**Hand-over after the visit to a pool-equipment wholesaler**

They supply pool dealers and want a cordless robot cleaner on tracks, for owners of private pools up to 200 m². It scrubs and vacuums the floor, vertical walls and waterline without a hose or supply lead. Their dealers do the repairs. Planned volume is 30,000 a year.

What they need:

- Three hours' cleaning on a new battery, enough to cover a 200 m² pool in one run.
- Recharging within four hours from their existing 21 V, 3 A charger.
- IP68 to 3 m depth, in chlorinated water up to 35 °C. It also stands in the sun.
- At least 13 m³/h pumped, with grit down to 0.2 mm retained.
- At least 2.5 litres of debris, emptied without tools.
- It must drive from the floor onto a wall through a square corner.
- No more than 400 mm long, 400 mm wide and 250 mm high, to fit the dealers' shelves, and no more than 8.5 kg dry.
- Owners lift it out with one hand. Full of water, that is a 150 N pull. Most of the water should be gone within 30 seconds.
- On/off and three cleaning programmes, chosen on the robot. It must stop by itself out of water.
- Fingers must not reach anything that spins fast.
- A dealer must be able to change the worn scrubbing and running parts with hand tools, without opening anything watertight.

Our own plant casts, presses, machines, moulds, paints and assembles. Regional suppliers cover sheet metal, rubber, tube, extrusions, foam, electronics, motors, springs and fasteners.

## Design

## What a vertical wall asks

Heights are from the floor, y runs rearward from midway between the wheels, and sizes are in mm.

On a wall, friction must carry whatever the robot weighs under water. I aim for about 5 N there, using foam and the air in the sealed box. The pump must also push the robot against the wall.

The other cases are 0.03 N/mm² of water pressure at 3 m and the 150 N lift. In a square corner the tracks must touch first. They reach 102 + 78 = 180 ahead of the middle, and the nose reaches 170. The tail is bevelled to stay within 73 of the rear axle.

## Brush, machinery, basket: front to rear

The brush lies under the nose, the sealed machinery in the middle and the debris basket behind.

| Choice | Taken | Alternative | Why it loses |
|---|---|---|---|
| Track drive | Motor 47 behind the front axle, 4:1 ring gear in the wheel | Motor on the axle | A 36 motor there fills heights 60 to 96; the brush's fins reach 68 there |
| Brush drive | Pinion in the same ring gear | Own motor | About 4 W of work for both halves would need a fourth motor and another shaft seal |
| Pump | Upright axial, outlet on top | Centrifugal, side outlet | Its jet pushes sideways, not onto the wall |
| Sealing | One dry box | Separate sealed motors | Each motor's eight cores would need wet connections |
| Track tension | Loop moulded 10 short | Sprung idler | Adds a sliding axle in grit |

## One ring gear turns track and brush

Each gear motor gives 0.8 N m at 110 rpm. At 4:1 that is 3.2 N m, taken as 2.8 after losses, at 27.5 rpm. The brush needs an estimated 0.2 N m at 3.65 times wheel speed, or 0.73 N m at the wheel. The remaining 2.07 N m, at a pitch radius of 73, pulls with 28 N per track. A track can grip with only about 6 N under water, so it slips before the motor stalls.

At the 4 N m peak, the pinion tooth carries 4 / (0.063 × 0.875) = 73 N, losses included. Stress is 73 / (7.5 × 1.5 × 0.33) = 20 N/mm², against a yield of about 65 for acetal. Its fatigue in warm, chlorinated water must be tested.

Each wheel runs on two plain bushes and a steel stub axle. With 150 N on one wheel, 12 outside the socket, the axle sees about 12 N/mm².

Stretching the track by 1.2 % gives about 4 N in each run (81 mm² × 4 N/mm² × 0.012). A 6 N pull takes 3 N off the slack run, which stays just taut while new. Stretched EPDM relaxes, so an aged track must be tested, and the loop moulded shorter if it hangs slack.

Speed is 27 teeth × 17 × 27.5 rpm = 12.6 m/min. Over the 150 wide inlet, three hours cover 340 m².

## Moving the water

The blades climb 9 in 80°, or 40.5 per turn. Between radii 9 and 29.2, at 3,200 rpm, that displaces 18.8 m³/h. Taking a fifth off for slip and losses leaves about 15 m³/h. The jet pushes with 1000 × 0.0042² / 0.0021 = 8 N, and suction under the hull should add about as much. The wall then needs a friction coefficient of 5 / 16 = 0.31.

The impeller and its seal need 0.092 N m of the motor's rated 0.1.

With the basket out, a finger could reach the impeller through the duct's open mouth. A 1 mm steel guard therefore lies across it, put on before the impeller and clamped by the duct's three screws. Its gaps are 4 wide, and only 3.8 is left between it and the seal's boss, round the turning shaft. The gaps total about 3,190 mm², against 2,570 between hub and duct.

## Keeping 3 m of water out

The box holds battery, three motors and main board. A 3 cord in a 2.3 groove is squeezed by 23 % under 14 screws. Three lip seals close the shafts, and each motor screw has its own O-ring. The screws seat on steel shoulders, so plastic creep does not open those joints. A relief valve lets gas out at 0.3 bar.

The tallest plain wall spans 110 at 4 thick: 0.5 × 0.03 × 110² / 4² = 11 N/mm².

## Basket, lid and grip

The basket holds 2.9 litres behind 180 µm mesh. A flap closes its inlet when the pump stops. A smoked clear lid shows whether the basket is in place and opens to 110°, where it rests past its dead centre.

The grip is two shells joined by four screws into a closed bar. I take it as 17 × 20 outside with 3 walls. At 150 N over a span of 178 it sees 150 × 178 / 4 = 6.7 N m, or about 9 N/mm² if the shells act as one.

## Pieces, materials and processes

At 30,000 a year, nearly every formed piece earns a mould. Walls are mostly 3 to 4, with about 0.6° draft.

| Pieces | Material | Process and what it asks |
|---|---|---|
| Top shell, nose, handle front, sensor panel, grille | ABS | Injection moulded, painted; gates hidden |
| Chassis, side covers, wheel discs, hub caps | ASA, for sun | Injection moulded; slides form the chassis' side seats |
| Lid, sensor window, control plate, pod, button | PC | Injection moulded |
| Dry box, its cover, impeller | PP-GF30 | Injection moulded; the impeller parts along its blades |
| Wheels | PBT-GF30 | Injection moulded, ring gear in the core |
| Pinions, latch, hinge arms, brush hanger | Acetal | Injection moulded |
| Brush cores, duct, slider | ABS | Injection moulded |
| Basket and cover | PP | Injection moulded; slides for the mesh windows |
| Tracks, brush sleeves | EPDM | Pressed; side splits for the slit fins |
| Gasket, flaps, skirt | Silicone | Moulded; soft studs strip out |
| Floats / battery pad | Foam | Moulded / die-cut |
| Stub axles / electrodes / hinge keepers and impeller guard | Stainless 316 | Turned / headed / stamped |
| Battery strap | Galvanised steel | Stamped; it stays dry |
| Button and detent springs | Stainless 304 | Coiled from wire |
| Boards | FR4 | Etched and populated |

Motors, battery, seals, bushes, sonar, sockets, mesh and screws are bought.

## Leads that let the hull open

Motor and battery leads stay in the box, with slack to lift its cover. Controls, sensors and charger use three M8 plugs with 8, 5 and 4 poles, so they cannot be swapped. Forks guide the charging lead past the basket.

## Building and repairing it

The box is closed as a unit and set on two dowels in the chassis, which already carries brush and nose. Pinions, wheels, tracks and side covers follow from outside, then the basket. The top follows, and the outlet grille goes on last. The top's four screws are driven from below through flutes in the side walls.

To change the brush, a dealer removes the hub caps, axle screws, wheels with their tracks, brush screws and pinions. The brush then pulls down out of its fork. The box stays shut.

## Against the brief

The model below still lacks the hull seals, the closer outlet grille and the charging MOSFET that this table calls for; it can't be released until they are in.

| Target | Verdict |
|---|---|
| 3 h run | To be tested: 144.3 Wh / (18.5 V × 2.5 A) = 3.1 h on a new battery, with the current estimated. The charging diode keeps the pack just short of full, which can cost the 0.1 h in hand, so a MOSFET must replace it |
| 200 m² | To be tested: 340 m² swept before overlap |
| Charge within 4 h | To be tested: 7.8 Ah / 3 A = 2.6 h, plus taper |
| IP68 at 3 m, chlorinated water to 35 °C, sun | To be tested |
| 13 m³/h | To be tested, along with the motor's torque, with guard, closer grille and hull seals in place, as they may cost some of both: about 15 without them |
| 0.2 mm grit | Missed in the water that enters by the hull's seams, the latch's window and the side covers' hook slots, as it passes the mesh by; the 0.18 mm mesh itself is to be tested. Seams, window and slots need rubber seals, whose sections and push on lid and latch must be worked out, and the 13 m³/h must be tested with these in place, since all the water then has to pass the mesh. The lid's vent would let grit in too, so its flap opens only outward |
| 2.5 litres | Met: 2.9 litres |
| Emptied without tools | Met: finger latch, snap-on basket cover |
| Walls, waterline, corner | To be tested; grip depends on the wall's finish |
| 400 × 400 × 250 | Met: 360 × 350 × 219, tracks stretched |
| 8.5 kg | 7.5 kg estimated; to be weighed |
| 150 N lift | To be tested, with the screwed joints |
| Drains in 30 s | To be tested; six floor slots total about 1,440 mm² |
| On/off, three programmes | Met: one button, three-position slider |
| Stops out of water | To be tested; two electrodes sense water |
| Finger safety | Missed at the outlet: gaps of 7.4 to 8.1, blades 23 below, but ISO 13857 asks for at least 40 where children reach in. The grille needs gaps of at most 6, for which 20 is enough, and the flow a test with them. Met inside: with the lid open and the basket out, no lid switch stops the impeller under water, so a fixed guard crosses the duct's mouth: gaps of 4, impeller 10 above |
| Dealer repair | Met: brush, tracks, wheels and pinions come off from outside, with the box shut |
| 30,000 a year | The processes chosen suit it; cavities and machine hours are still to be worked out |

These weak spots stay open:

- The brush axis is fixed and its fins reach only 0.9 below the tracks, so it does not follow wear; the fins' life must be tested.
- The pump motor has 8 % torque in hand by estimate; if the test finds less, it must be a stronger one.
- Only the slight pressure of the air under the lid lifts the vent's flap. Air that stays behind makes the robot lighter under water, so this needs testing.
- About an eighth of the flow is expected to enter by the hull's seams until they are sealed.
- A jammed track skips teeth, whose wear must be tested.
- The basket's own cover is opaque, so the owner must take it off to see how full the basket is.
- The two control springs are 304 and sit in pool water, so they need checking for pitting, or 316 wire.

design.py (build123d, millimetres) builds the pieces and their assembly, and ends with product, the parts list, where each made piece names the folder of its shop programs. Its other words: bodies: what moves as one, the first standing still; joins: how the copies of a body hold; joints: a tree, each at 0 in the pose drawn; after: joints that move first; holds_by: the pair that keeps a setting, or hand, or load; stops: copies that meet at the end of a range; couples: gears, screws, belts and cables; followers: pushed along until they touch; rolls: how it runs on the floor; springs: their two ends; cables: drawn only; order: each copy with the way it comes from, and how far; show: about six seconds of the product at work; comes_out: pulls right out; along: threaded on before the wire is fixed; in_place: wound, tied or threaded where it sits; limbs: a latch, tab or flap that bends as part of its piece; yearly: how many are made in a year; spec: the ratings, loads, sizes and flows of such a product; drives: what moves each axis. Part 1 of 3:

FILE: design.py
"""Cordless tracked pool cleaner. The nose points to -y, the robot's left is +x. Body pieces are drawn about the robot's own origin, round ones about their axis."""

import math
from functools import cache

from build123d import *


# Moulding rules
WALL, THICK, DRAFT, BLEND = 3, 3.5, 0.6, 1.5
SMALL_PILOT, SMALL_CLEAR, SMALL_BOSS = 2.3, 3.2, 6.4  # for 2.9 tapping screws
LARGE_PILOT, LARGE_CLEAR, LARGE_BOSS = 2.8, 3.9, 7.6  # for 3.5 tapping screws
SIDES = (1, -1)

# Wheels and tracks
AXLE_Y, AXLE_Z = 102, 78
TRACK_IN, TRACK_OUT, LUG_IN, LUG_OUT = 137, 169.5, 140, 166  # from the centre plane
DRUM_R, BAND_R, TREAD_R, RIB_R = 68.5, 72, 74.5, 78
WHEEL_TEETH, TRACK_RIBS, RIB_WIDTH, RIB_OUT, GROOVE_WIDTH = 27, 51, 4, 167, 5  # a pitch of 17 once it is on
TRACK_CENTRES = 2 * AXLE_Y - 5  # the loop is moulded 10 short and stretched on: 4 N in each run, which stays taut at the 6 N that a track grips with under water
WEB_X, HUB_D, HUB_START, HUB_END, SPOKES = 149.5, 20, 142.5, 164.6, 6
DISC_R, DISC_BACK, DISC_RIM, DISC_TOP, CONE_R = 71.3, 166.5, 171.5, 175, (36, 64)
CAP_R, NOTCH_WIDTH, DISC_SCREW_R = 24.7, 10, 17
AXLE_D, AXLE_BORE, AXLE_LENGTH, AXLE_HEAD = 11.75, 5.5, 43.8, (19, 2)  # 0.2 of play in the bushes once they are pressed in
AXLE_FOOT, AXLE_SEAT, AXLE_NUT = 122, 11.8, (10, 20, 4)  # the screw clamps the axle to its nut, steel on steel
RECESS_R, RECESS_HIGH, RECESS_DEEP, COVER_EDGE = 79, 104, 9, 69
CLIP_PLACES, POST_X, POST_PLACES, POST_D, SKID = (62, -56), 34, (61, -58.5), 8, (112, 164)  # heights from the axles; the skid's length and reach

# Gearing: both pinions mesh with the ring gear in the front wheel
MODULE, RING_TEETH, DRIVE_TEETH, BRUSH_TEETH, BACKLASH, GEAR_WIDTH = 1.5, 84, 21, 23, 0.3, 7.5
GEAR_X, JOURNAL_D, BOSS_X, FLAT_LENGTH = 141.5, 13.8, 140, 13.5
BUSH_SEAT, HUB_SEAT = 15.94, 13.94  # under the bushes' sizes; each bush is also shut in by its flange
BRUSH_ANGLE = 37 * 360 / RING_TEETH  # from the top of the wheel, over its front
MOTOR_Y = -AXLE_Y + MODULE * (RING_TEETH - DRIVE_TEETH) / 2
BRUSH_Y = -AXLE_Y - MODULE * (RING_TEETH - BRUSH_TEETH) / 2 * math.sin(math.radians(BRUSH_ANGLE))
BRUSH_Z = AXLE_Z + MODULE * (RING_TEETH - BRUSH_TEETH) / 2 * math.cos(math.radians(BRUSH_ANGLE))

# Brush
BRUSH_IN, BRUSH_OUT, FIN_R, FINS, FINGERS, SLIT = 1.5, 99, 36.3, 18, 6, 1  # the fins reach 0.9 below the tracks, and bend aside by about 5
BRUSH_TURN = BRUSH_ANGLE + 2 * 360 / BRUSH_TEETH
CORE_R, CORE_WEB, CORE_END, HEX_AF, BRUSH_PIN, HANGER_X = 19.5, 82, 101, 11, (8, 24), 9

# Skin: the crown's rows are y, height, and how far its sides droop
SEAM_Z, HALF_WIDTH, REAR_Y, REAR_R, TUMBLEHOME = 155, 133.5, 164, 62, 24
CROWN = [(-180, 207, 1), (-120, 213.5, 1.03), (-60, 215, 1.03), (0, 214, 0.98), (60, 208.5, 0.8), (120, 197.5, 0.58), (180, 179, 0.4)]
DROOP = [(0, 0), (50, 1), (85, 4.5), (107, 14), (120, 28), (138, 54)]
BOW_Y, CREASE_Z, LID_Y, LID_GAP, LEDGE = 1030, 111, 9, 1, 3.5  # the nose is bowed about a vertical axis at BOW_Y
BROW = [(-165, 222), (-165, 212), (-164.5, 202), (-162, 192), (-157, 183), (-150, 174), (-144, 165), (-141.5, 155), (-146, 145), (-153.5, 137), (-160, 129), (-166, 120), (-170, CREASE_Z)]
CHIN = [(-170, CREASE_Z), (-169.5, 85), (-166, 58), (-157, 36), (-143, 16)]
POCKET_WIDTH, POCKET_Z, POCKET_R, PANEL_Y = 178, (145.5, 186), 11, -121
ARCH_OUT, ARCH_IN, ARCH_END, LEG_Z = (116, 103, 13, -169), (101, 79, 6, -147), -139.5, 26  # half width, top, radius, y
WELL_TOP, WELL_FOOT = (162, 38, -127.5, 215), (146, 22, -132, 190)  # length, width, y, z
NOSE_SCREWS, PANEL_SCREWS = (70, 116), (99, 147)  # x, z
GRIP_SCREW_X, GRIP_RIB_X, GRIP_Y, GRIP_Z = (22, 62), (0, 42), -152, 192.6  # four screws close the handle's two shells to one bar
WINDOW, WINDOW_Z, WINDOW_DEEP, SONAR_X, LAMP_X = (72, 22), 166, 21, 20, -11

# Controls
PLATE, PLATE_Y, PLATE_Z, PLATE_TOP = (110, 43, 11), -69.5, 211.3, 214.3
BUTTON_X, BUTTON_D, BUTTON_TRAVEL, STUD_AT, POD_SCREW_AT = 28, 22, 1.5, (44, -80), (46, -59)
MARK_X, MARK_PITCH, SLIDER_Y = -32, 10.5, -56.5
SLIDER_STEP, MAGNET_Y, KNOB_Z = 6.5, -64.5, PLATE_TOP + 0.3  # the magnet gives 20 mT over a switch and 2 mT over its neighbour
POD, POD_TOP, POD_FOOT, CONTROL_Z = (102, 35, 7), 204, 191, 197

# Pump
PUMP_Y, GRILLE_R, GRILLE_Z, GRILLE_SCREW_X, GRILLE_BARS, BAR_PITCH, BULGE_R = -10, 31.3, 208.5, 38, 6, 9.4, 37
THROAT_R, BELL_Z, DUCT_TOP, DUCT_POST_R, DUCT_ANGLES = 30, 158, 205.2, 45, (0, 180, 270)
IMPELLER_Z, BLADES, BLADE_SWEEP, BLADE_RISE, BLADE_THICK, IMPELLER_HUB = 168, 4, 80, 9, 2.4, 18
PUMP_FACE, PUMP_MOTOR, PUMP_SHAFT, PUMP_FLAT, PUMP_PCD = 142, (42, 60), (6, 36), 2.5, 30
GUARD_THICK, GUARD_BARS, GUARD_PITCH, GUARD_BAR = 1, 14, 5.2, 1.2  # gaps of 4 keep fingers from the impeller
GUARD_Z = BELL_Z - GUARD_THICK

# Lid
HINGE_X, HINGE_Y, HINGE_Z, TRUNNION_D, NECK_R, FOOT_AT, FOOT_Z = 62, -20, 203, 5, (32, 44), (8, 26), 200.5
SPOKE_WIDTH, SPOKE_SPREAD, LID_OPEN = 10, 5, 110  # the open lid leans on its stops, past its dead centre
KEEPER_Y, KEEPER_Z, KEEPER_SCREW_X, KEEPER_THICK = -31, 200.3, 7, 2
LATCH_AT, LATCH_Z, LID_RIB_X, LID_RIB_Z, VENT_Y, VENT_Z = (24, 132), 178, 75, 180, 40, 211.2
CATCH_Y, CATCH_Z, CATCH_WINDOW, RAMP_Y = 150, 144, (24, 14), 159.5

# Chassis
FLOOR_Z, FRONT_Y, BULKHEAD_Z, SIDE_R, HOOD_X, HOOD_Z, HOOD_Y = 12, -137, 122, 68, 101, 80, -81
DECK_Z, WALL_X = FLOOR_Z + THICK, 130
TOWER_X, TOWER_Y, TOWER_Z, FLUTE_D, FLUTE_FLARE = 117.5, (-82, -20), SEAM_Z - THICK, 13, 2  # the shell's screws sit in flutes of the side walls
INLET, INLET_Y, SKIRT_Y, DRAIN_AT, STUD_PITCH = (150, 25), 64.5, 91, (58, 104), 24
SOCKET_AT, FLOAT_AT, FLOAT_WIDTH, FLOAT_SEAT = (46, 125), (50, -114), 75, (4.1, 22)
FLOAT_TIERS = [(-17, 34, 33), (-17, 24, 56), (-3, 24, 69)]  # front, rear and height from the peg: under the dry box's ears, the sensor panel and its window
TAIL = [(133, FLOOR_Z), (150, 23), (180, 83)]  # inside the rear tracks' circle, so that it clears the floor at the foot of a wall
PILLAR, PILLAR_X, PILLAR_TOP = (-8.4, 11), 115.6, 88  # behind each axle; its sides are measured from there toward the middle
FORK_X, FORK_Y, FORK_Z, LEAD_D = 124, (52, 80), 130, 4.6  # forks that guide the charging lead past the basket

# Dry box
BOX, BOX_Y, BOX_WALL, BOX_TOP, MOTOR_X, BOX_FEET = (201.6, 97, 6), -29.5, 4, 130, 96, [(87, -63), (87, 4)]
GASKET_CORD, GROOVE = 3, (3.8, 2.3)
BOX_SCREWS = [(s * x, BOX_Y + t * y) for x, y in ((21, 55), (62, 55), (103.4, 51.4)) for s in SIDES for t in SIDES] + [(s * 107, BOX_Y) for s in SIDES]
PORTS, PORT_HIGH, LEAD_PLUG = [(84, -30), (-84, -30), (84, -4)], 9, 26  # sealed sockets for controls, sensor and charger
VALVE_AT, DOWEL_D = (-84, -4), 4
PLUGS = {"controls": (54, -30), "sensor": (-54, -30), "charger": (54, -4), "battery": (36, -4), "pump": (-46, -4), "left drive": (2, -61), "right drive": (-2, -47)}
DRIVE_MOTOR, DRIVE_SHAFT, DRIVE_FLATS, DRIVE_PCD, PILOT_D, SEAL_OD, SEAL_W = (36, 82), (8, 25), 6, 28, 13, 16, 7
SHOULDER_D, SCREW_RING, RING_SEAT = 4, 1, (5.6, 1.4)  # the motors' screws seat on their shoulders, and an O-ring round each is squeezed by a fifth
BATTERY, BATTERY_Y, STRAP_AT, STRAP_THICK = (150, 68, 36), -34, (83, -26), 1.5
BOARD, BOARD_Z, BOARD_THICK, BOARD_NOTCH = (148, 78), 120, 1.6, 50
PUMP_LIMIT, DRIVE_LIMIT = 2.7, 1.3  # amperes at the peak torques
BOARD_HOLES = [(s * 68, y) for y in (-63, 4) for s in SIDES]

# Basket: it holds 2.9 litres
BASKET, BASKET_Y, BASKET_Z, BASKET_TOP, BASKET_WALL, CHIMNEY_Z, FLAP_Y = (224, 106, 16), 87, 21, 168, 2.5, 44, 46
MESH_Z, MESH_HIGH, TONGUE, BARB_Y, BARB_WIDTH = (63, 127), 58, (28, 20), 10, 8
BARB_Z = MESH_Z[1] + MESH_HIGH / 2 - 0.1
MESH_PITCH, RIM_WIDTH, APRON = 38, 2.5, (186, 6)  # the cover's aprons hold the long walls in when a dirty mesh puts the basket under pressure

X, Y, Z = Vector(1, 0, 0), Vector(0, 1, 0), Vector(0, 0, 1)
CUT, KEEP = Mode.SUBTRACT, Mode.INTERSECT


def lean(height, angle=DRAFT):
    return height * math.tan(math.radians(angle))


def polar(r, angle):
    return r * math.cos(math.radians(angle)), r * math.sin(math.radians(angle))


def outward(at):
    return X if at[0] > 0 else -X


def inward(at):
    return -outward(at)


def plane(at, axis=Z):
    """A plane at a place that faces along an axis, or outward or inward on that side of the robot."""
    axis = axis(at) if callable(axis) else axis
    return Plane(at, Y if abs(axis.X) > 0.5 else X, axis)


def oblong(at, width, height, radius=0, axis=Z):
    """A rectangle with round corners or round ends, facing along the axis."""
    with BuildSketch(plane(at, axis)) as sketch:
        if not radius:
            Rectangle(width, height)
        elif 2 * radius >= height:
            SlotOverall(width, height)
        else:
            RectangleRounded(width, height, radius)
    return sketch.sketch.face()


def rounds(places, d, axis=Z):
    return [Face(Wire.make_circle(d / 2, plane(at, axis))) for at in places]


def outline(points, on=Plane.XY, radius=0):
    with BuildSketch(on) as sketch:
        Polygon(*points, align=None)
        if radius:
            fillet(sketch.vertices(), radius)
    return sketch.sketch.face()


def boss(places, d, length, axis=Z, mode=Mode.ADD, draft=DRAFT):
    """Round bosses, or cored pockets, that narrow as they run along the axis."""
    add([Solid.make_cone(d / 2, d / 2 - lean(length, draft), length, plane(at, axis)) for at in places], mode=mode)


def holes(places, d, depth, axis=Z):
    extrude(rounds(places, d, axis), depth, mode=CUT)


def lead_in(places, d, axis=Z, mode=CUT):
    """Chamfers at the mouths of seats."""
    boss(places, d + 1, 0.6, axis, mode, 45)


def pilots(places, d, depth, axis=Z, mode=CUT):
    """Cored holes for tapping screws, with draft."""
    boss(places, d + 0.1, depth, axis, mode)


def pair(x, y, z):
    return [(s * x, y, z) for s in SIDES]


def wings(top, width, height, span):
    """A pad to each side of x = 0 with a flat top at (y, z), and draft on its other faces."""
    y, z = top
    for s in SIDES:
        loft([oblong((s * x, y, z - (height - lean(x)) / 2), width - 2 * lean(x), height - lean(x), 0, X) for x in (0, span)])


def gear_outline(teeth, addendum, dedendum, thinner, on):
    """Involute teeth of 20 degrees, the first one on the x axis."""
    pitch = MODULE * teeth / 2
    base, tip, root = pitch * math.cos(math.radians(20)), pitch + addendum * MODULE, pitch - dedendum * MODULE
    roll = lambda r: math.tan(math.acos(base / r)) - math.acos(base / r)
    half = lambda r: math.degrees((math.pi * MODULE / 2 - thinner) / (2 * pitch) + roll(pitch) - roll(max(r, base)))
    start = max(root, base)
    with BuildLine() as tooth:
        for s in SIDES:
            ThreePointArc(*[polar(r, s * half(r)) for r in (start, (2 * start + tip) / 3, tip)])
            if root < base:
                Line(polar(root, s * half(root)), polar(base, s * half(base)))
        Line(polar(tip, -half(tip)), polar(tip, half(tip)))
        Line(polar(root, half(root)), polar(root, 360 / teeth - half(root)))
    face = Face(Wire([edge.rotate(Axis.Z, 360 * k / teeth) for k in range(teeth) for edge in tooth.edges()]))
    return on * (face if face.normal_at().Z > 0 else -face)


def flat_shaft(d, flats, z):
    """A shaft's section with a flat at each of the given x."""
    with BuildSketch(Plane.XY.offset(z)) as sketch:
        Circle(d / 2)
        with Locations(*[(x + math.copysign(d / 2, x), 0) for x in flats]):
            Rectangle(d, d, mode=CUT)
    return sketch.sketch.face()


def hexagon(across, z):
    with BuildSketch(Plane.XY.offset(z)) as sketch:
        RegularPolygon(across / 2, 6, major_radius=False)
    return sketch.sketch.face()


# ---------------------------------------------------------------- skin


def tub_outline(z, inset, front):
    """The body in plan: straight sides and two large corners at the rear."""
    with BuildSketch(Plane.XY.offset(z)) as sketch:
        with Locations((0, (front + REAR_Y - inset) / 2)):
            Rectangle(2 * (HALF_WIDTH - inset), REAR_Y - inset - front)
        fillet(sketch.vertices().group_by(Axis.Y)[-1], REAR_R - inset)
    return sketch.sketch.face()


@cache
def dome(inset):
    """All that lies under the skin of shell and lid, so much inside it. An inner dome runs on below the seam."""
    sections, below = [], 4 if inset else 0
    for y, height, droop in CROWN:
        points = [Vector(s * x, y, height - droop * drop) for s, run in ((-1, DROOP[:0:-1]), (1, DROOP)) for x, drop in run]
        curve = Edge.make_spline(points, parameters=[p.X for p in points])
        moved = [p + curve.tangent_at(p).cross(-Y) * inset for p in points]
        curve = Edge.make_spline(moved, parameters=[p.X for p in points])
        a, b = moved[0], moved[-1]
        sections.append(Face(Wire([curve, *Wire.make_polygon([b, (b.X, y, 130), (a.X, y, 130), a], close=False).edges()])))
    with BuildPart() as body:
        loft(sections)
        extrude(tub_outline(SEAM_Z - below, inset / math.cos(math.radians(TUMBLEHOME)) - lean(below, TUMBLEHOME), -200), 70, taper=TUMBLEHOME, mode=KEEP)
    return body.part


def inside_line(points, inset):
    near = [(points[max(k - 1, 0)], points[min(k + 1, len(points) - 1)]) for k in range(len(points))]
    return [(y + inset * (1.05 if z == CREASE_Z else math.hypot(1, (b[0] - a[0]) / (b[1] - a[1]))), z) for (y, z), (a, b) in zip(points, near)]


@cache
def prow(inset):
    """All that lies behind the skin of handle front and nose, so much inside it."""
    upper, lower, axis = inside_line(BROW, inset), inside_line(CHIN, inset), Axis((0, BOW_Y, 0), Z)
    with BuildSketch(Plane.YZ) as profile:
        with BuildLine():
            Spline(*upper)
            Spline(*lower)
            Polyline(lower[-1], (60, lower[-1][1]), (60, upper[0][1]), upper[0])
        make_face()
    with BuildPart() as body:
        revolve(profile.sketch.rotate(axis, -10), axis, 20)
    return body.part


@cache
def pocket(grow, end):
    """The hand pocket behind the handle, from in front of the nose back to y = end."""
    depth, slope = PANEL_Y + 175, 2
    more = 2 * (grow + lean(depth, slope))
    with BuildPart() as body:
        extrude(oblong((0, -175, sum(POCKET_Z) / 2), POCKET_WIDTH + more, POCKET_Z[1] - POCKET_Z[0] + more, POCKET_R + more / 2, Y), end + 175, taper=slope)
    return body.part


@cache
def arch(grow, end):
    """The bevelled brush arch with its return wall, back to y = end."""
    ahead = [b + (b - a) * 0.3 for a, b in zip(ARCH_IN, ARCH_OUT)]
    rows = [(*ahead, 1.5 * grow), (*ARCH_IN[:3], ARCH_IN[3] + grow / 2, grow), (ARCH_IN[0] - 0.3, ARCH_IN[1] - 0.3, ARCH_IN[2] - 0.3, end, grow)]
    with BuildPart() as body:
        loft([oblong((0, y, 0), 2 * (half + more), 2 * (top + more), radius + more, Y) for half, top, radius, y, more in rows], ruled=True)
    return body.part


@cache
def well(grow, below=0):
    """The finger well in the top shell."""
    height = WELL_TOP[3] - WELL_FOOT[3]
    rows = [[b + (a - b) * t for a, b in zip(WELL_TOP, WELL_FOOT)] for t in (-below / height, 1.1)]
    with BuildPart() as body:
        loft([oblong((0, y, z), length + 2 * grow, width + 2 * grow, width) for length, width, y, z in rows], ruled=True)
    return body.part


def grille_outline(z, grow):
    with BuildSketch(Plane.XY.offset(z)) as sketch:
        Circle(GRILLE_R + grow)
        RectangleRounded(2 * (GRILLE_SCREW_X + 5 + grow), 10 + 2 * grow, 1.5 + grow)
    return sketch.sketch.face()


def shell_plan(grow, z=140):
    """What the top shell takes of the skin, in plan: all ahead of the lid, and the bulge round the outlet."""
    with BuildSketch(Plane.XY.offset(z)) as sketch:
        with Locations((0, LID_Y + grow - 100)):
            Rectangle(300, 200)
        with Locations((0, PUMP_Y)):
            Circle(BULGE_R + grow)
        fillet([v for v in sketch.vertices() if abs(v.X) < 2 * BULGE_R], 12 - grow)
    return sketch.sketch.face()


def under_crown(places, z, d=SMALL_BOSS):
    """Bosses that hang from the skin and end at z, with the given diameter there."""
    boss([(*p, 220) for p in places], d + 2 * lean(220 - z), 220 - z, -Z)


GRIP_SCREWS = [(s * x, GRIP_Y) for x in GRIP_SCREW_X for s in SIDES]
SEAT_NOTCHES = [polar(GRILLE_R + 1.6, 90 + s * 50) for s in SIDES]


@cache
def lid_ledge():
    """The lip of the top shell that runs on under the lid's front edge and shuts the gap."""
    with BuildPart() as ledge:
        for reach, outer, inner in ((LEDGE, WALL + 0.2, WALL + 2.4), (0, WALL - 1, WALL + 1)):  # the lip, and its root in the skin
            with BuildPart():
                extrude(shell_plan(reach, SEAM_Z + 0.5), 70)
                extrude(shell_plan(-WALL), 90, mode=CUT)
                add(dome(outer), mode=KEEP)
                add(dome(inner), mode=CUT)
        extrude([oblong(p, 6, 12) for p in pair(HINGE_X, LID_Y, 190)], 30, mode=CUT)  # the hinge arms pass here
    return ledge.part


@cache
def make_top_shell():
    towers = [(s * TOWER_X, y) for s in SIDES for y in TOWER_Y]
    keepers = [(s * HINGE_X + t * KEEPER_SCREW_X, KEEPER_Y) for s in SIDES for t in SIDES]
    outlet, plate_at = Location((0, PUMP_Y, 0)), (0, PLATE_Y, PLATE_Z)
    cheeks = [(s * HINGE_X + t * 4.2, HINGE_Y) for s in SIDES for t in SIDES]
    with BuildPart() as inside:  # what hangs under the skin
        add(well(WALL))
        extrude(outlet * grille_outline(GRILLE_Z - WALL, 4.4), 14, taper=-1)
        extrude(oblong((0, PLATE_Y, PLATE_Z - 2.2), PLATE[0] + 4, PLATE[1] + 4, PLATE[2] + 2), 10, taper=-1)
        extrude(oblong((0, PLATE_Y + PLATE[1] / 2 + 3, PLATE_Z - 2.2), 26, 5), 10, taper=-1)  # a web between the two seats
        under_crown(towers, SEAM_Z, LARGE_BOSS)
        under_crown(keepers, KEEPER_Z)
        under_crown(GRIP_SCREWS, GRIP_Z)
        for x in sorted({s * x for x in GRIP_SCREW_X + GRIP_RIB_X for s in SIDES}):  # ribs across the handle
            loft([oblong((x, GRIP_Y + 1.7, GRIP_Z + 0.5), 1.7, 10.6), oblong((x, GRIP_Y - 1, 214), 2.2, 16)])
        boss(pair(GRILLE_SCREW_X, PUMP_Y, GRILLE_Z - 1), SMALL_BOSS, 8, -Z)
        extrude([oblong((*p, 218), 3.5, 13, 0, -Z) for p in cheeks], 218 - KEEPER_Z, taper=DRAFT)  # seats of the hinge's trunnions
        extrude([oblong((*p, KEEPER_Z), 4, TRUNNION_D + 0.5) for p in cheeks], HINGE_Z + TRUNNION_D / 2 + 0.15 - KEEPER_Z, taper=DRAFT, mode=CUT)
        extrude([oblong(p, 8, 2, 0, -Z) for p in pair(HINGE_X, HINGE_Y + 27, 218)], 218 - HINGE_Z - SPOKE_WIDTH / 2, taper=DRAFT)  # the open lid's stops
    with BuildPart() as recesses:
        extrude(outlet * grille_outline(GRILLE_Z, 2.2), 10, taper=-1)
        extrude(rounds([(0, PUMP_Y, GRILLE_Z - 5)], 2 * GRILLE_R + 0.6), 6)
        extrude(rounds([(x, PUMP_Y + y, GRILLE_Z + 2) for x, y in SEAT_NOTCHES], 4), 8, taper=-1)  # two notches in the seat's rim
        extrude(oblong(plate_at, PLATE[0] + 0.4, PLATE[1] + 0.4, PLATE[2] + 0.2), 6, taper=-1)
        extrude(oblong(plate_at, POD[0] + 2, POD[1] + 2, POD[2] + 1), 4, both=True)
        pilots(pair(GRILLE_SCREW_X, PUMP_Y, GRILLE_Z + 1), SMALL_PILOT, 11, -Z, Mode.ADD)
        pilots([(*p, SEAM_Z) for p in towers], LARGE_PILOT, 27, Z, Mode.ADD)
        pilots([(*p, KEEPER_Z) for p in keepers], SMALL_PILOT, 9.8, Z, Mode.ADD)
        pilots([(*p, GRIP_Z) for p in GRIP_SCREWS], SMALL_PILOT, 14.5, Z, Mode.ADD)
    with BuildPart() as shell:
        add(dome(0))
        add(well(0, 1), mode=CUT)
        fillet(shell.edges(Select.NEW), BLEND)
        add(dome(WALL) - inside.part, mode=CUT)
        add(prow(-0.6), mode=KEEP)
        extrude(shell_plan(0), 80, mode=KEEP)
        add(lid_ledge())
        add(recesses.part, mode=CUT)
    return shell.part


@cache
def snout():
    """The front as one solid, with the blended edges of its pocket and arch."""
    with BuildPart() as body:
        add(prow(0))
        add(pocket(0, PANEL_Y + 1), mode=CUT)
        fillet(body.edges(Select.NEW), BLEND)
        add(arch(0, ARCH_END + 1), mode=CUT)
        fillet([edge for edge in body.edges(Select.NEW) if edge.center().Z > LEG_Z], 2 * BLEND)
    return body.part


def behind_prow(places, end, d=LARGE_BOSS):
    """Bosses that run back from the nose's skin and end at y = end."""
    boss([(s * x, -175, z) for x, z in places for s in SIDES], d + 2 * lean(end + 175), end + 175, Y, CUT)


def seam_block(z0, z1, half):
    """A slice of the front between two heights, with draft toward the rear."""
    return oblong((0, -180, (z0 + z1) / 2), 2 * half + 2 * lean(40), z1 - z0 + 2 * lean(40), 0, Y)


def finger_gap():
    """Where the well opens through the pocket's ceiling."""
    length, width, y, z = WELL_FOOT
    plan = outline([(-length / 2, y - width / 2), (length / 2, y - width / 2), (length / 2 + 1, -80), (-length / 2 - 1, -80)], Plane.XY.offset(POCKET_Z[1] - 1), width / 2)
    return extrude(plan, 10, mode=Mode.PRIVATE)


@cache
def make_handle_front():
    with BuildPart() as room:
        add(prow(WALL))
        add(pocket(WALL, PANEL_Y), mode=CUT)
        extrude([oblong((x, -175, GRIP_Z - 2), 10.8, 4 + 2 * lean(20), 0, Y) for x, y in GRIP_SCREWS], GRIP_Y + 179.5, taper=DRAFT, mode=CUT)  # pads under the shell's bosses
    with BuildPart() as front:
        add(snout())
        add(room.part, mode=CUT)
        extrude(seam_block(SEAM_Z + 0.3, 230, 150), 70, taper=DRAFT, mode=KEEP)
        add(dome(WALL + 0.2), mode=KEEP)
        add(finger_gap(), mode=CUT)
        holes([(*p, GRIP_Z - WALL) for p in GRIP_SCREWS], SMALL_CLEAR, WALL + 0.5)
        holes([(*p, GRIP_Z - WALL) for p in GRIP_SCREWS], 6, 4, -Z)  # the heads lie flush under the fingers
    return front.part


@cache
def make_nose():
    with BuildPart() as room:
        add(prow(WALL))
        add(pocket(WALL, PANEL_Y), mode=CUT)
        add(arch(WALL, ARCH_END), mode=CUT)
        behind_prow([PANEL_SCREWS], PANEL_Y)
        behind_prow([NOSE_SCREWS], FRONT_Y - 0.1)
        extrude(oblong((0, -175, NOSE_SCREWS[1]), 2 * WALL_X - 0.4, 2.1, 0, Y), FRONT_Y + 174.9, taper=DRAFT, mode=CUT)  # a shelf that shuts the brush bay off from the pump
    with BuildPart() as nose:
        add(snout())
        add(room.part, mode=CUT)
        extrude(seam_block(LEG_Z, SEAM_Z, HALF_WIDTH), 70, taper=DRAFT, mode=KEEP)
        for s in SIDES:  # below the crease it lies between the chassis' side plates
            extrude(outline([(s * (WALL_X - 1.2), 0), (s * 140, 0), (s * 140, CREASE_Z - 0.5), (s * (WALL_X - 0.2), CREASE_Z - 0.5)], Plane.XZ.offset(100)), 80, mode=CUT)
        pilots(pair(PANEL_SCREWS[0], PANEL_Y, PANEL_SCREWS[1]), LARGE_PILOT, 15, -Y)
        pilots(pair(NOSE_SCREWS[0], FRONT_Y, NOSE_SCREWS[1]), LARGE_PILOT, 24, -Y)
    return nose.part


@cache
def make_sensor_panel():
    back, low, high = PANEL_Y + WALL, PANEL_SCREWS[1] - 7, WELL_FOOT[3] - 0.2
    with BuildPart() as panel:
        extrude(outline([(-105, low), (105, low), (105, 178), (92, high), (-92, high), (-105, 178)], Plane.XZ.offset(-back), 4), WALL)
        extrude(oblong((0, back, WINDOW_Z), WINDOW[0] + 0.3, WINDOW[1] + 0.3, 20, -Y), WALL, mode=CUT)
        extrude(oblong((0, PANEL_Y, WINDOW_Z), WINDOW[0] + 8, WINDOW[1] + 8, 20, Y), 0.8, taper=30, mode=CUT)  # bezel
        extrude(oblong((0, back, high - 4.5), 168, 1.8, 0, Y), 8, taper=DRAFT)  # a rib over the window
        with BuildSketch(plane((0, PANEL_Y, sum(POCKET_Z) / 2), Y)):  # a groove borders the field that shows
            RectangleRounded(POCKET_WIDTH - 2, POCKET_Z[1] - POCKET_Z[0] - 2, POCKET_R - 1)
            offset(amount=-1.4, mode=CUT)
        extrude(amount=0.6, mode=CUT)
        holes(pair(PANEL_SCREWS[0], back, PANEL_SCREWS[1]), LARGE_CLEAR, WALL, -Y)
    return panel.part


@cache
def make_sensor_window():
    """A cup, face down on z = 0, that holds sonar and lamp."""
    with BuildPart() as cup:
        extrude(oblong((0, 0, WALL), *WINDOW, 20, -Z), WALL)
        extrude(oblong((0, 0, WALL), WINDOW[0] + 8, WINDOW[1] + 8, 20), 2)  # bonding flange
        extrude(oblong((0, 0, WALL), WINDOW[0] + 1, WINDOW[1] + 1, 20), WINDOW_DEEP - WALL, taper=DRAFT)
        extrude(oblong((0, 0, WINDOW_DEEP), WINDOW[0] - 3, WINDOW[1] - 3, 20, -Z), WINDOW_DEEP - 1.8, taper=DRAFT, mode=CUT)
        boss([(LAMP_X + s * 11, 0, 1.8) for s in SIDES], 5, 7.2)  # posts of the lamp board
        holes([(LAMP_X + s * 11, 0, 9) for s in SIDES], 1.7, 6.5, -Z)
    return cup.part


@cache
def make_lid():
    feet = [(s * HINGE_X + t * FOOT_AT[0], FOOT_AT[1]) for s in SIDES for t in SIDES]
    posts = [(s * LATCH_AT[0], LATCH_AT[1]) for s in SIDES]
    with BuildPart() as inside:
        under_crown(feet, FOOT_Z)
        extrude([oblong(p, 2.2, 17, 0, -Z) for p in pair(HINGE_X, FOOT_AT[1] - 3.5, 214)], 214 - FOOT_Z, taper=DRAFT)  # ribs that bear on the hinge arms' feet
        under_crown(posts, LATCH_Z)
        for y0, y1, z in ((63, 90, LID_RIB_Z), (88, 110, 175), (108, 128, BASKET_TOP + WALL + 0.5)):  # stepped ribs; the first and the last step hold the basket's cover down
            extrude([oblong(p, 2.2, y1 - y0, 0, -Z) for p in pair(LID_RIB_X, (y0 + y1) / 2, 212)], 212 - z, taper=DRAFT)
            extrude([oblong(p, 18, 2.2, 0, -Z) for p in pair(LID_RIB_X, (y0 + y1) / 2, 212)], 210 - z, taper=DRAFT)  # each with its cross rib
        extrude(oblong((0, LATCH_AT[1], 212), 2 * LATCH_AT[0], 2.2, 0, -Z), 212 - LATCH_Z - 7, taper=DRAFT)  # a web between the latch's posts
    with BuildPart() as lid:
        add(dome(0))
        add(dome(WALL) - inside.part, mode=CUT)
        extrude(shell_plan(LID_GAP), 80, mode=CUT)
        boss([(0, VENT_Y, VENT_Z - WALL)], 17, WALL)  # a level seat for the vent's flap
        holes([(0, VENT_Y, VENT_Z)], 15, 5)
        holes([(0, VENT_Y, VENT_Z - WALL)], 12, 5, -Z)
        holes([(0, VENT_Y, VENT_Z)], STUD_HOLE, WALL, -Z)
        holes([(x, VENT_Y + y, VENT_Z) for x, y in [polar(4.3, 90 * k) for k in range(4)]], 2, WALL, -Z)
        pilots([(*p, FOOT_Z) for p in feet], SMALL_PILOT, 8)
        pilots([(*p, LATCH_Z) for p in posts], SMALL_PILOT, 13.5)
    return lid.part


@cache
def make_hinge_arm():
    """A gooseneck about its trunnion, which lies along x."""
    inner, outer, top = *NECK_R, FOOT_Z - HINGE_Z
    with BuildPart() as arm:
        with BuildSketch(Plane.YZ):
            Circle(outer)
            Circle(inner, mode=CUT)
            Polygon((0, 0), (20, top), (50, top), (50, -50), polar(60, -LID_OPEN - SPOKE_SPREAD), align=None, mode=KEEP)
            for angle in (-LID_OPEN, -LID_OPEN - SPOKE_SPREAD):  # the spoke widens toward the neck
                with Locations(polar((outer - SPOKE_WIDTH / 2) / 2, angle)):
                    SlotCenterToCenter(outer - SPOKE_WIDTH / 2, SPOKE_WIDTH, rotation=angle)
        extrude(amount=2, both=True)
        for s in SIDES:
            boss([(0, 0, 0)], TRUNNION_D, 6, s * X)
            boss([(s * 6, 0, 0)], 2, 5.4, -s * X, CUT)
        wings((FOOT_AT[1] - HINGE_Y - 3.5, top), 18, WALL + 0.1, FOOT_AT[0] + 4.5)
        holes(pair(FOOT_AT[0], FOOT_AT[1] - HINGE_Y, top), SMALL_CLEAR, 4, -Z)
    return arm.part


KEEPER_FORK, KEEPER_R = [(s * x, y) for s in SIDES for x, y in [(12, -5), (12, HINGE_Y - KEEPER_Y + 6), (2.6, HINGE_Y - KEEPER_Y + 6), (2.6, HINGE_Y - KEEPER_Y - 8.2)][::s]], 1.5


def make_hinge_keeper():
    """A stamped fork that shuts the trunnions in."""
    with BuildPart() as keeper:
        extrude(outline(KEEPER_FORK, radius=KEEPER_R), KEEPER_THICK)
        holes(pair(KEEPER_SCREW_X, 0, 0), SMALL_CLEAR, KEEPER_THICK)
    return keeper.part


LATCH_LEAF = [(125.5, LATCH_Z), (CATCH_Y - 0.8, LATCH_Z), (CATCH_Y - 0.3, CATCH_Z), (CATCH_Y + 1.4, CATCH_Z), (CATCH_Y + 1.4, CATCH_Z - 0.8), (CATCH_Y - 0.5, CATCH_Z - 4.5), (CATCH_Y - 1.2, CATCH_Z - 14),
              (CATCH_Y - 2.2, CATCH_Z - 14), (CATCH_Y - 2.7, LATCH_Z - WALL), (125.5, LATCH_Z - WALL)]


@cache
def make_latch():
    cups = pair(*LATCH_AT, LATCH_Z - WALL)
    with BuildPart() as latch:
        extrude(outline(LATCH_LEAF, Plane.YZ), 45, both=True)
        extrude(outline([(-13.5, 129), (13.5, 129), (16, 164), (40, 172), (40.5, 190), (-40.5, 190), (-40, 172), (-16, 164)], Plane.XZ.offset(-170)), 60, mode=KEEP)
        for s in SIDES:
            extrude(oblong((s * (LATCH_AT[0] + 12), 130, LATCH_Z - 5), 24, 24, 3), 10, mode=CUT)
            extrude(oblong((s * (CATCH_WINDOW[0] / 2 + 4), CATCH_Y + 4.5, CATCH_Z - 6), 10, 10), 7, mode=CUT)  # the barb enters the window, and the leaf covers it
        extrude(oblong((0, LATCH_AT[1], LATCH_Z), 2 * LATCH_AT[0], 2.2), 5, taper=1)  # a rib between the cups
        boss(cups, 12.5, 9)
        boss(pair(*LATCH_AT, LATCH_Z + 7), SMALL_BOSS + 0.9, 7, -Z, CUT)
        holes(cups, SMALL_CLEAR, 3)
    return latch.part


@cache
def make_grille():
    top, deep = 4, 9.5
    with BuildPart() as grille:
        extrude(grille_outline(0, 1.7), 2.2)
        boss([(0, 0, 0)], 2 * GRILLE_R, top, draft=3)
        boss([(0, 0, 0)], 2 * GRILLE_R, deep - top, -Z, draft=1)
        with BuildPart(mode=CUT):
            boss([(0, 0, top)], 2 * GRILLE_R - 3.6, deep, -Z, draft=1)
            for k in range(GRILLE_BARS):
                extrude(oblong((0, (k - (GRILLE_BARS - 1) / 2) * BAR_PITCH, top - deep), 70, 2), deep, taper=2, mode=CUT)
        holes(pair(GRILLE_SCREW_X, 0, 0), SMALL_CLEAR, 3)
    return grille.part


# ---------------------------------------------------------------- controls


@cache
def make_control_plate():
    thick = PLATE_TOP - PLATE_Z
    with BuildPart() as plate:
        extrude(oblong((0, PLATE_Y, PLATE_Z), *PLATE), thick)
        chamfer(plate.faces().sort_by(Axis.Z)[-1].edges(), 0.5)
        boss(pair(*POD_SCREW_AT, PLATE_Z), SMALL_BOSS, PLATE_Z - POD_TOP, -Z)
        pilots(pair(*POD_SCREW_AT, POD_TOP), SMALL_PILOT, 8.3)
        holes([(BUTTON_X, PLATE_Y, PLATE_Z)], BUTTON_D + 0.5, thick)
        boss([(BUTTON_X, PLATE_Y, PLATE_TOP)], 28, 1.2, -Z, CUT, 50)
        boss(pair(*STUD_AT, PLATE_TOP), 10, 1, -Z, CUT, 50)
        holes(pair(*STUD_AT, PLATE_Z), 2.7, thick)
        extrude([oblong((MARK_X, PLATE_Y + 1.5 + k * MARK_PITCH, PLATE_Z), 8.4, 2.4, 2) for k in (-1, 0, 1)], thick, mode=CUT)
        extrude([oblong((MARK_X + s * 5.6, PLATE_Y + 1.5, PLATE_TOP), 0.8, 2 * MARK_PITCH + 2.4, 0, -Z) for s in SIDES], 0.4, mode=CUT)  # a line on each side of the marks
        extrude(oblong((0, SLIDER_Y, PLATE_Z), 7 + 2 * SLIDER_STEP, 6.8), thick, mode=CUT)
    return plate.part


@cache
def make_control_pod():
    """A clear cup, potted full on both sides of its board, whose three ribs carry the lamps' light up through the plate."""
    screws, studs, board_top = pair(*POD_SCREW_AT, POD_TOP - 1), pair(*STUD_AT, POD_TOP), CONTROL_Z + BOARD_THICK
    with BuildPart() as pod:
        extrude(oblong((0, PLATE_Y, POD_FOOT), *POD), POD_TOP - POD_FOOT, taper=DRAFT)
        extrude(oblong((0, PLATE_Y, POD_FOOT), POD[0] - 3.4, POD[1] - 3.4, POD[2] - 1.7), POD_TOP - 2 - POD_FOOT, taper=DRAFT, mode=CUT)
        extrude([oblong((s * 47.6, POD_SCREW_AT[1], POD_TOP - 1), 2.6, 4, 0, -Z) for s in SIDES], POD_TOP - 1 - board_top, taper=DRAFT)
        boss(screws, SMALL_BOSS, POD_TOP - 1 - board_top, -Z)
        boss(studs, 6, PLATE_Z - POD_TOP - 0.2)
        boss([(BUTTON_X, PLATE_Y, POD_TOP)], 9.6, 1, draft=10)  # centres the button's spring
        extrude([oblong((MARK_X, PLATE_Y + 1.5 + k * MARK_PITCH, POD_TOP), 8.2, 2.2, 2) for k in (-1, 0, 1)], PLATE_TOP + 0.4 - POD_TOP, taper=DRAFT)
        boss(pair(*POD_SCREW_AT, board_top), SMALL_CLEAR + 0.2, 8, mode=CUT)
        boss(pair(*STUD_AT, POD_TOP - 3), 3, PLATE_Z - POD_TOP - 0.2, mode=CUT)
        holes(pair(*STUD_AT, POD_TOP), 2.6, 12)
        boss([(k * SLIDER_STEP, SLIDER_Y, POD_TOP) for k in (-1, 0, 1)], 2.6, 0.7, -Z, CUT, 45)  # the slider's three detents
    return pod.part


@cache
def make_button():
    r, low = BUTTON_D / 2, POD_TOP + BUTTON_TRAVEL
    with BuildPart() as button:
        with BuildSketch(Plane.XZ):
            with BuildLine():
                ThreePointArc((0, PLATE_TOP - 0.7), (3.5, PLATE_TOP - 0.5), (7, PLATE_TOP + 0.2))
                Polyline((7, PLATE_TOP + 0.2), (r - 0.8, PLATE_TOP + 0.2), (r - 0.05, PLATE_TOP - 0.5), (r, PLATE_Z), (r + 1.5, PLATE_Z), (r + 1.5, PLATE_Z - 1.5), (r, PLATE_Z - 1.5),
                         (r - 0.1, low), (r - 1.6, low), (r - 1.7, PLATE_TOP - 2.3), (3.6, PLATE_TOP - 2.3), (3.5, low + 1.3), (0, low + 1.3), (0, PLATE_TOP - 0.7))
            make_face()
        revolve(axis=Axis.Z)
        boss([(0, 0, PLATE_TOP)], 7, 0.9, -Z, CUT, 45)  # a dimple for the fingertip
        holes([(0, 0, low + 1.3)], 4.05, 2)  # magnet seat
        holes([(0, 0, low + 1.3)], 3, PLATE_TOP - 2.3 - low - 1.3)
    return button.part


@cache
def make_slider_knob():
    with BuildPart() as knob:
        extrude(oblong((0, 1.5, 0), 26, 13, 2), 1.6, taper=10)
        loft([oblong((0, 0.5, 1.6), 17, 10.5, 1), oblong((0, -0.5, 4.6), 12, 7, 1)])
        extrude(oblong((0, 0, 0), 7.1, 6.5), 2.6, mode=CUT)
    return knob.part


@cache
def make_slider_carrier():
    """Runs under the plate with the magnet and the detent's spring."""
    low, top = POD_TOP + 0.4, KNOB_Z + 2.6
    with BuildPart() as carrier:
        extrude(oblong((0, -3.5, PLATE_Z - 2), 12, 16, 1.5), 2)
        extrude(oblong((0, 0, PLATE_Z), 7, 6.4), top - PLATE_Z, taper=0.5)
        boss([(0, 0, PLATE_Z - 2), (0, MAGNET_Y - SLIDER_Y, PLATE_Z - 2)], 6.8, PLATE_Z - 2 - low, -Z)
        boss([(0, 0, low)], 3.4, top - 1.9 - low, mode=CUT)
        holes([(0, MAGNET_Y - SLIDER_Y, low)], 4.05, 2)
        holes([(0, MAGNET_Y - SLIDER_Y, low)], 3, 5)
    return carrier.part


ELECTRODE = [(0, -18), (1, -18), (1.25, -17.5), (1.25, 0), (2.25, 0), (2.25, 3.2), (1.7, 3.8), (0, 3.8)]


def make_electrode():
    with BuildPart() as stud:
        revolve(outline(ELECTRODE, Plane.XZ), Axis.Z)
    return stud.part


def bare_board(shape, places, d):
    with BuildPart() as board:
        extrude(shape, BOARD_THICK)
        holes([(*p, 0) for p in places], d, BOARD_THICK)
    return board.part


CONTROL_BOARD, LAMP_BOARD = (97.6, 30.6, 5), (30, 15, 4)
CONTROL_HOLES = [(s * POD_SCREW_AT[0], POD_SCREW_AT[1] - PLATE_Y) for s in SIDES]
CONTROL_STUDS = [(s * STUD_AT[0], STUD_AT[1] - PLATE_Y) for s in SIDES]
FLOW_HOLES, FLOW_D = [(s * 17, 9) for s in SIDES], 4  # resin runs through one, and the air out of the other
CONTROL_PARTS = {"U4": (BUTTON_X, 0), "C5": (BUTTON_X, 4), "R2": (36, -10.5), "R3": (-38, -5), "R4": (30, -10.5), "C1": (0, -7)}
for n, k in enumerate((-1, 0, 1), 1):  # each mode's switch, capacitor, lamp and resistor
    CONTROL_PARTS |= {f"U{n}": (k * SLIDER_STEP, MAGNET_Y - PLATE_Y), f"C{n + 1}": (k * SLIDER_STEP, MAGNET_Y - PLATE_Y + 4), f"D{n}": (MARK_X, 1.5 + k * MARK_PITCH), f"R{n + 4}": (MARK_X + 5, 1.5 + k * MARK_PITCH)}
LAMP_HOLES = [(s * 11, 0) for s in SIDES]


def make_control_board():
    with BuildPart() as board:
        add(bare_board(oblong((0, 0, 0), *CONTROL_BOARD), CONTROL_HOLES, SMALL_CLEAR))
        holes([(*p, 0) for p in CONTROL_STUDS], 2.7, BOARD_THICK)
        holes([(*p, 0) for p in FLOW_HOLES], FLOW_D, BOARD_THICK)
    return board.part


def make_lamp_board():
    return bare_board(oblong((0, 0, 0), *LAMP_BOARD), LAMP_HOLES, 2.4)


MAIN_OUTLINE = [(-BOARD[0] / 2, -BOARD[1] / 2), (BOARD[0] / 2, -BOARD[1] / 2), (BOARD[0] / 2, BOARD[1] / 2), (BOARD_NOTCH / 2, BOARD[1] / 2), (BOARD_NOTCH / 2, -5),
                (-BOARD_NOTCH / 2, -5), (-BOARD_NOTCH / 2, BOARD[1] / 2), (-BOARD[0] / 2, BOARD[1] / 2)]
MAIN_HOLES = [(x, y - BOX_Y) for x, y in BOARD_HOLES]


def make_main_board():
    return bare_board(outline(MAIN_OUTLINE, radius=3), MAIN_HOLES, SMALL_CLEAR)


# ---------------------------------------------------------------- chassis


def side_outline(inset):
    """The chassis from the side: round about the front axle, bevelled twice under the tail."""
    r, low = SIDE_R - inset, FLOOR_Z + inset
    on_arc = lambda z: (-AXLE_Y - math.sqrt(r * r - (z - AXLE_Z) ** 2), z)
    step = CREASE_Z - 1
    under_nose = [(y + 7.9, z) for y, z in inside_line(BROW, WALL + 0.6) if CREASE_Z <= z <= SEAM_Z]
    with BuildSketch(Plane.YZ) as sketch:
        with BuildLine():
            ThreePointArc(on_arc(low), on_arc(AXLE_Z), on_arc(step))
            front = [(under_nose[-1][0], step), *under_nose[-2::-1], (under_nose[0][0], 190)] if not inset else [(on_arc(step)[0], 190)]
            tail = [(y + dy * inset, z + dz * inset) for (y, z), (dy, dz) in zip(TAIL, ((-0.3, 1), (-0.75, 0.7), (0, 2.2)))]
            Polyline(on_arc(step), *front, (180, 190), *tail[::-1], on_arc(low))
        make_face()
    return sketch.sketch.face()


@cache
def tub(inset, front, top=SEAM_Z):
    with BuildPart() as body:
        extrude(tub_outline(top, inset - lean(top - SEAM_Z), front), top, dir=-Z, taper=DRAFT)
        extrude(side_outline(inset), 140, both=True, mode=KEEP)
    return body.part


@cache
def hood(grow, low, front):
    """The tunnel over the brush."""
    with BuildPart() as body:
        extrude(oblong((0, (front + HOOD_Y + grow) / 2, low), 2 * (HOOD_X + grow + lean(HOOD_Z - low)), HOOD_Y + grow + 2 * lean(BRUSH_Z - low) - front), HOOD_Z + grow - low, taper=DRAFT)
        extrude(outline([(HOOD_Y + 10, 45 + 1.4 * grow), (HOOD_Y + 10, 95), (HOOD_Y - 40 + 1.4 * grow, 95)], Plane.YZ), 120, both=True, mode=CUT)
    return body.part

@cache
def channel(grow):
    """The finger channel in the rear wall, under whose roof the latch hooks."""
    top = CATCH_Z + 0.2 + grow
    with BuildPart() as body:
        extrude(oblong((0, CATCH_Y + WALL - grow + 15, top), 40 + 2 * grow, 30, 2 + grow, -Z), top, taper=-DRAFT)
    return body.part


def catch_window():
    return extrude(oblong((0, CATCH_Y - 1, CATCH_Z + 0.2 - CATCH_WINDOW[1] / 2), *CATCH_WINDOW, 0, Y), WALL + 2, mode=Mode.PRIVATE)


@cache
def front_bay():
    """The room between the side plates, ahead of the bulkhead."""
    with BuildPart() as body:
        extrude(oblong((0, FRONT_Y + lean(200 - BULKHEAD_Z) - 30, 200), 2 * (HALF_WIDTH - WALL + lean(200 - SEAM_Z)), 60, 0, -Z), 200, taper=DRAFT)
    return body.part


TOWERS = [(s * TOWER_X, y) for s in SIDES for y in TOWER_Y]
SKIRT_STUDS = [(2 * k * STUD_PITCH, 0) for k in range(-2, 3)]
DRAIN_STUDS = [(k * STUD_PITCH, 0) for k in (-1, 0, 1)]
INLET_STUDS = [(1.5 * k * STUD_PITCH, 0) for k in range(-2, 3)]
STUD_HOLE = 4.2


def flutes(grow, top, sides=SIDES):
    """Channels up the side walls, open behind the tracks, in which a driver reaches the shell's screws."""
    radius = FLUTE_D / 2 + grow
    start = Vector(0, radius).rotate(Axis.Z, FLUTE_FLARE)
    mouth = Vector(26, start.Y + lean(26 - start.X, FLUTE_FLARE))
    with BuildPart() as flute:
        with BuildSketch(Plane.XY.offset(FLOOR_Z)):
            with BuildLine():
                ThreePointArc(start, (-radius, 0), (start.X, -start.Y))
                Polyline(start, mouth, (mouth.X, -mouth.Y), (start.X, -start.Y))
            make_face()
        extrude(amount=top - FLOOR_Z, taper=DRAFT)
    return [Pos(s * TOWER_X, y) * Rot(0, 0, 90 - s * 90) * flute.part for s in sides for y in TOWER_Y]


def chimney_outline(grow, z):
    """The mouth of the basket's chimney, over the inlet."""
    return oblong((0, INLET_Y - 1.4, z), INLET[0] + 14 + 2 * grow, INLET[1] + 15.8 + 2 * grow, 5 + grow)


def wall_x(z):
    """The inner face of a side wall at height z."""
    return HALF_WIDTH - THICK - lean(SEAM_Z - z)


AXLES = [(t * AXLE_Y, AXLE_Z) for t in SIDES]
BUSHES = [(MOTOR_Y, AXLE_Z), (BRUSH_Y, BRUSH_Z)]
POSTS = [(t * POST_X, AXLE_Z + z) for z in POST_PLACES for t in SIDES]


def flanks(x, places):
    return [(s * x, y, z) for y, z in places for s in SIDES]


def pillar_reliefs(sides=SIDES):
    """Pockets that core the axles' pillars out from the side, under the sockets."""
    width, middle = PILLAR[1] - PILLAR[0] - 5, AXLE_Y - sum(PILLAR) / 2 - 1
    with BuildPart() as reliefs:
        for x, top in ((PILLAR_X + WALL, AXLE_Z - AXLE_NUT[1] / 2 - THICK), (AXLE_FOOT + THICK, AXLE_Z - 9.8)):
            extrude([oblong((s * x, t * middle, top / 2), width, top, 0, outward) for s in sides for t in SIDES], GEAR_X - x, taper=-DRAFT)
    return reliefs.part.solids()


def side_holes(sides=SIDES):
    """The seats and windows in the side walls, which the slides' pins form."""
    on = lambda x, places: [p for p in flanks(x, places) if math.copysign(1, p[0]) in sides]
    with BuildPart() as pins:
        extrude(rounds(on(145, BUSHES), BUSH_SEAT, inward), 145 - WALL_X + 4)
        extrude(rounds(on(145, BUSHES[1:]), JOURNAL_D, inward), 145 - HOOD_X + 1)
        extrude(rounds(on(145, AXLES), AXLE_SEAT, inward), 145 - AXLE_FOOT)
        extrude([oblong(p, 14.9, 3.8, 0, inward) for p in on(145, [(0, AXLE_Z + z + math.copysign(0.65, z)) for z in CLIP_PLACES])], 17, taper=DRAFT)
    return pins.part.solids()


@cache
def make_chassis():
    ear_y, roof = PANEL_Y + WALL, HOOD_Z + WALL
    with BuildPart() as room:
        add(tub(THICK, FRONT_Y + 2.4 - lean(200 - BULKHEAD_Z), 200))
        add([hood(WALL, FLOOR_Z, -150), channel(WALL)], mode=CUT)
        add(flutes(WALL, SEAM_Z), mode=CUT)
    with BuildPart() as seat:  # of a stub axle, with its gussets
        boss([(0, 0, 0)], 18.5, GEAR_X - 0.3 - WALL_X - 1)
        gusset = extrude(outline([(7, 9), (9, 9), (20, 1.5), (20, -1.3), (7, -1.3)], Plane.XZ), 2, both=True, mode=Mode.PRIVATE)
        gusset &= extrude(oblong((0, 0, -1.3), 42, 2.2), 11, taper=DRAFT, mode=Mode.PRIVATE)
        with PolarLocations(0, 5, -120, 300):
            add(gusset)
    with BuildPart() as skids:  # they bear the tracks' lower runs on a step
        for s in SIDES:
            runner = lambda half, high: [(-half, FLOOR_Z + high), (-half, FLOOR_Z + 2), (6 - half, FLOOR_Z), (half - 6, FLOOR_Z), (half, FLOOR_Z + 2), (half, FLOOR_Z + high)]
            loft([outline(runner(SKID[0] / 2 - less, THICK - less), Plane.YZ.offset(s * x)) for x, less in ((WALL_X + 1.5, 0), (SKID[1], 0.4))])
    with BuildPart() as fittings:
        boss([(*p, SEAM_Z) for p in TOWERS], LARGE_BOSS + 4.4, 1.5)  # collars that locate the shell's bosses
        boss([(*p, SEAM_Z + 1.5) for p in TOWERS], LARGE_BOSS + 0.5, 1.5, -Z, CUT)
        extrude([oblong(p, 14.6, 4.4) for p in pair(96, ear_y + 1.7, roof)], 178 - roof, taper=0.5)  # ears for the sensor panel
        extrude([oblong(p, 3, ear_y - FRONT_Y) for p in pair(90.6, (ear_y + FRONT_Y) / 2 + 1, roof)], BULKHEAD_Z - roof, taper=DRAFT)  # their braces
        boss(pair(*FLOAT_AT, roof), 4.4, 20)
        extrude([oblong(p, 2.2, BASKET[1] - 16) for p in pair(90, BASKET_Y, DECK_Z)], BASKET_Z - DECK_Z, taper=1)  # rails under the basket
        guides = [oblong(p, 8, 2.4) for t in SIDES for p in pair(BASKET[0] / 2 + 2.7, BASKET_Y + t * 25, DECK_Z)]
        guides += [oblong(p, 2.4, 5) for t in SIDES for p in pair(80, BASKET_Y + t * (BASKET[1] / 2 + 1.2), DECK_Z)]
        extrude(guides, 25, taper=DRAFT)
        extrude([oblong(p, 13.6, 3.6) for y in FORK_Y for p in pair(FORK_X + 0.7, y, DECK_Z)], FORK_Z + 5 - DECK_Z, taper=0.5)
        extrude([oblong((FORK_X, y, FORK_Z - LEAD_D / 2 - 0.2), LEAD_D + 0.2, 5) for y in FORK_Y], 10, taper=-1, mode=CUT)
        extrude(chimney_outline(1.5, DECK_Z), BASKET_Z - DECK_Z, taper=1)  # the basket sits on this seat and over its spigot, so no dirt passes it by
        extrude(chimney_outline(-0.4, BASKET_Z), 5, taper=6)
        extrude(chimney_outline(-2.7, DECK_Z), BASKET_Z + 5 - DECK_Z, taper=-1, mode=CUT)
        extrude([oblong(p, WALL_X - PILLAR_X, PILLAR[1] - PILLAR[0], 0, -Z) for t in SIDES for p in pair((WALL_X + PILLAR_X) / 2, t * (AXLE_Y - sum(PILLAR) / 2), PILLAR_TOP)],
                PILLAR_TOP - DECK_Z, taper=-DRAFT)  # pillars that deepen the axles' sockets and trap their nuts
        for x, below in ((AXLE_FOOT, 7), (AXLE_FOOT - 10.4, 11.2)):  # cored out beside the flutes
            extrude([oblong(p, 24, 5, 0, -Z) for t in SIDES for p in pair(x, t * (AXLE_Y - PILLAR[1] + 0.5), PILLAR_TOP)], PILLAR_TOP - AXLE_Z + below, taper=DRAFT, mode=CUT)
        boss([(*STRAP_AT, DECK_Z)], DOWEL_D - 0.1, 4)  # two dowels locate the dry box; the second is relieved across
        extrude(oblong((-STRAP_AT[0], STRAP_AT[1], DECK_Z), DOWEL_D - 0.1, 2.6, 2).rotate(Axis((-STRAP_AT[0], STRAP_AT[1], 0), Z), 90), 4, taper=DRAFT)
        chamfer([edge for edge in fittings.edges() if abs(edge.center().Z - DECK_Z - 4) < 0.01 and abs(edge.center().Y - STRAP_AT[1]) < DOWEL_D], 0.6)
        extrude([oblong((k * 9, CATCH_Y + 6, CATCH_Z + 1), 2.4, 11) for k in (-1, 0, 1)], SEAM_Z - CATCH_Z - 1, taper=DRAFT)  # ribs that lead the latch's tip onto its catch
        boss(flanks(WALL_X + 1, POSTS), POST_D + 4.4, BOSS_X - WALL_X - 1.5, outward)  # sockets of the side covers' posts
        extrude(outline([(y, z + 1) for y, z in TAIL] + [(TAIL[2][0], FLOOR_Z)], Plane.YZ), 100, both=True, mode=CUT)
        boss(flanks(WALL_X + 0.5, BUSHES), BUSH_SEAT + 6, BOSS_X - WALL_X - 0.5, outward)
        with Locations(*[Plane(p, Z, outward(p)) for p in flanks(WALL_X + 1, AXLES)]):
            add(seat.part)
    with BuildPart() as across:  # holes through the walls
        add([*side_holes(), *pillar_reliefs()])
        lead_in(flanks(BOSS_X, BUSHES), BUSH_SEAT, inward, Mode.ADD)
        lead_in(flanks(GEAR_X - 0.3, AXLES), AXLE_SEAT, inward, Mode.ADD)
        for y, z in POSTS:
            boss(pair(BOSS_X - 0.5, y, z), POST_D - 0.4, BOSS_X - 0.5 - wall_x(z) - THICK, inward)
        lead_in(flanks(BOSS_X - 0.5, POSTS), POST_D - 0.4, inward, Mode.ADD)
        extrude(rounds(pair(NOSE_SCREWS[0], FRONT_Y - 2, NOSE_SCREWS[1]) + pair(PANEL_SCREWS[0], ear_y - 2, PANEL_SCREWS[1]), LARGE_CLEAR, Y), 7)
        extrude(rounds([(SOCKET_AT[0], REAR_Y + 1, SOCKET_AT[1])], 12.2, -Y), 6)
        add(catch_window())
    with BuildPart() as upright:  # flutes, and holes through floor and hood
        extrude(oblong((0, INLET_Y, FLOOR_Z), INLET[0] + 0.5, INLET[1] + 0.5, 4), 20, taper=1)
        add(flutes(0, TOWER_Z))
        extrude(rounds([(*p, TOWER_Z) for p in TOWERS], LARGE_CLEAR), THICK)
        extrude(rounds([(s * x, y, FLOOR_Z) for x, y in BOX_FEET for s in SIDES], LARGE_CLEAR), THICK)
        extrude(rounds(pair(HANGER_X, BRUSH_Y, HOOD_Z), SMALL_CLEAR), WALL)
        extrude(rounds([(x, SKIRT_Y, FLOOR_Z) for x, y in SKIRT_STUDS] + [(s * DRAIN_AT[0] + x, DRAIN_AT[1], FLOOR_Z) for s in SIDES for x, y in DRAIN_STUDS], STUD_HOLE), THICK)
        extrude([oblong((s * DRAIN_AT[0] + k * 18, DRAIN_AT[1] + 16, FLOOR_Z), 14, 18, 3) for s in SIDES for k in (-1, 0, 1)], THICK, taper=1)
        wide, high, thick = AXLE_NUT
        for x, y, z in flanks(AXLE_FOOT, AXLES):  # each nut drops into a slot, which has a notch for the screw's tip
            s = math.copysign(1, x)
            loft([oblong((x - s * (thick + play) / 2, y, z + t * high / 2), thick + play, wide + play) for t, play in ((-1, 0.2), (1, 0.6))])
            extrude(oblong((s * (PILLAR_X + 1), y, z - 3.5), 4, 6), high, taper=-DRAFT)
        extrude(outline([(CATCH_Y - 1, CATCH_Z + 0.2), (RAMP_Y, SEAM_Z), (CATCH_Y - 1, SEAM_Z)], Plane.YZ), 25, both=True)  # the catch's lead-in
    with BuildPart() as chassis:
        add(tub(0, -180))
        extrude(oblong((0, FRONT_Y, BULKHEAD_Z), 2 * wall_x(BULKHEAD_Z) - 2, 12), 40, taper=-DRAFT, mode=CUT)
        add(room.part, mode=CUT)
        add(fittings.part)
        add([front_bay(), hood(0, FLOOR_Z - 1, -150), channel(0)], mode=CUT)
        add(across.part, mode=CUT)
        add(upright.part, mode=CUT)
        add(skids.part)
    return chassis.part


def pull_studs(places, grip):
    """Barbed studs of a rubber piece, to be pulled through a wall of that thickness."""
    r = STUD_HOLE / 2
    stud = revolve(outline([(0, 0), (r - 0.05, 0), (r - 0.05, grip), (r + 0.6, grip), (r + 0.6, grip + 0.5), (1.2, grip + 3), (1, grip + 5), (0, grip + 5)], Plane.XZ), Axis.Z, mode=Mode.PRIVATE)
    with Locations(*places):
        add(stud)


def flap(width, length, thick, studs, grip):
    with BuildPart() as piece:
        extrude(oblong((0, length / 2 - 5, 0), width, length, 4, -Z), thick)
        pull_studs(studs, grip)
    return piece.part


def make_drain_flap():
    return flap(62, 33, 1.5, DRAIN_STUDS, THICK)


def make_inlet_flap():
    with BuildPart() as piece:  # a thin hinge, and a panel too stiff to be pushed back through the slot
        add(flap(INLET[0] + 12, INLET[1] + 16, 1, INLET_STUDS, BASKET_WALL))
        extrude(oblong((0, INLET_Y + 2 - FLAP_Y, -1), INLET[0] + 10, INLET[1] + 4, 3, -Z), 1.5, taper=10)
    return piece.part
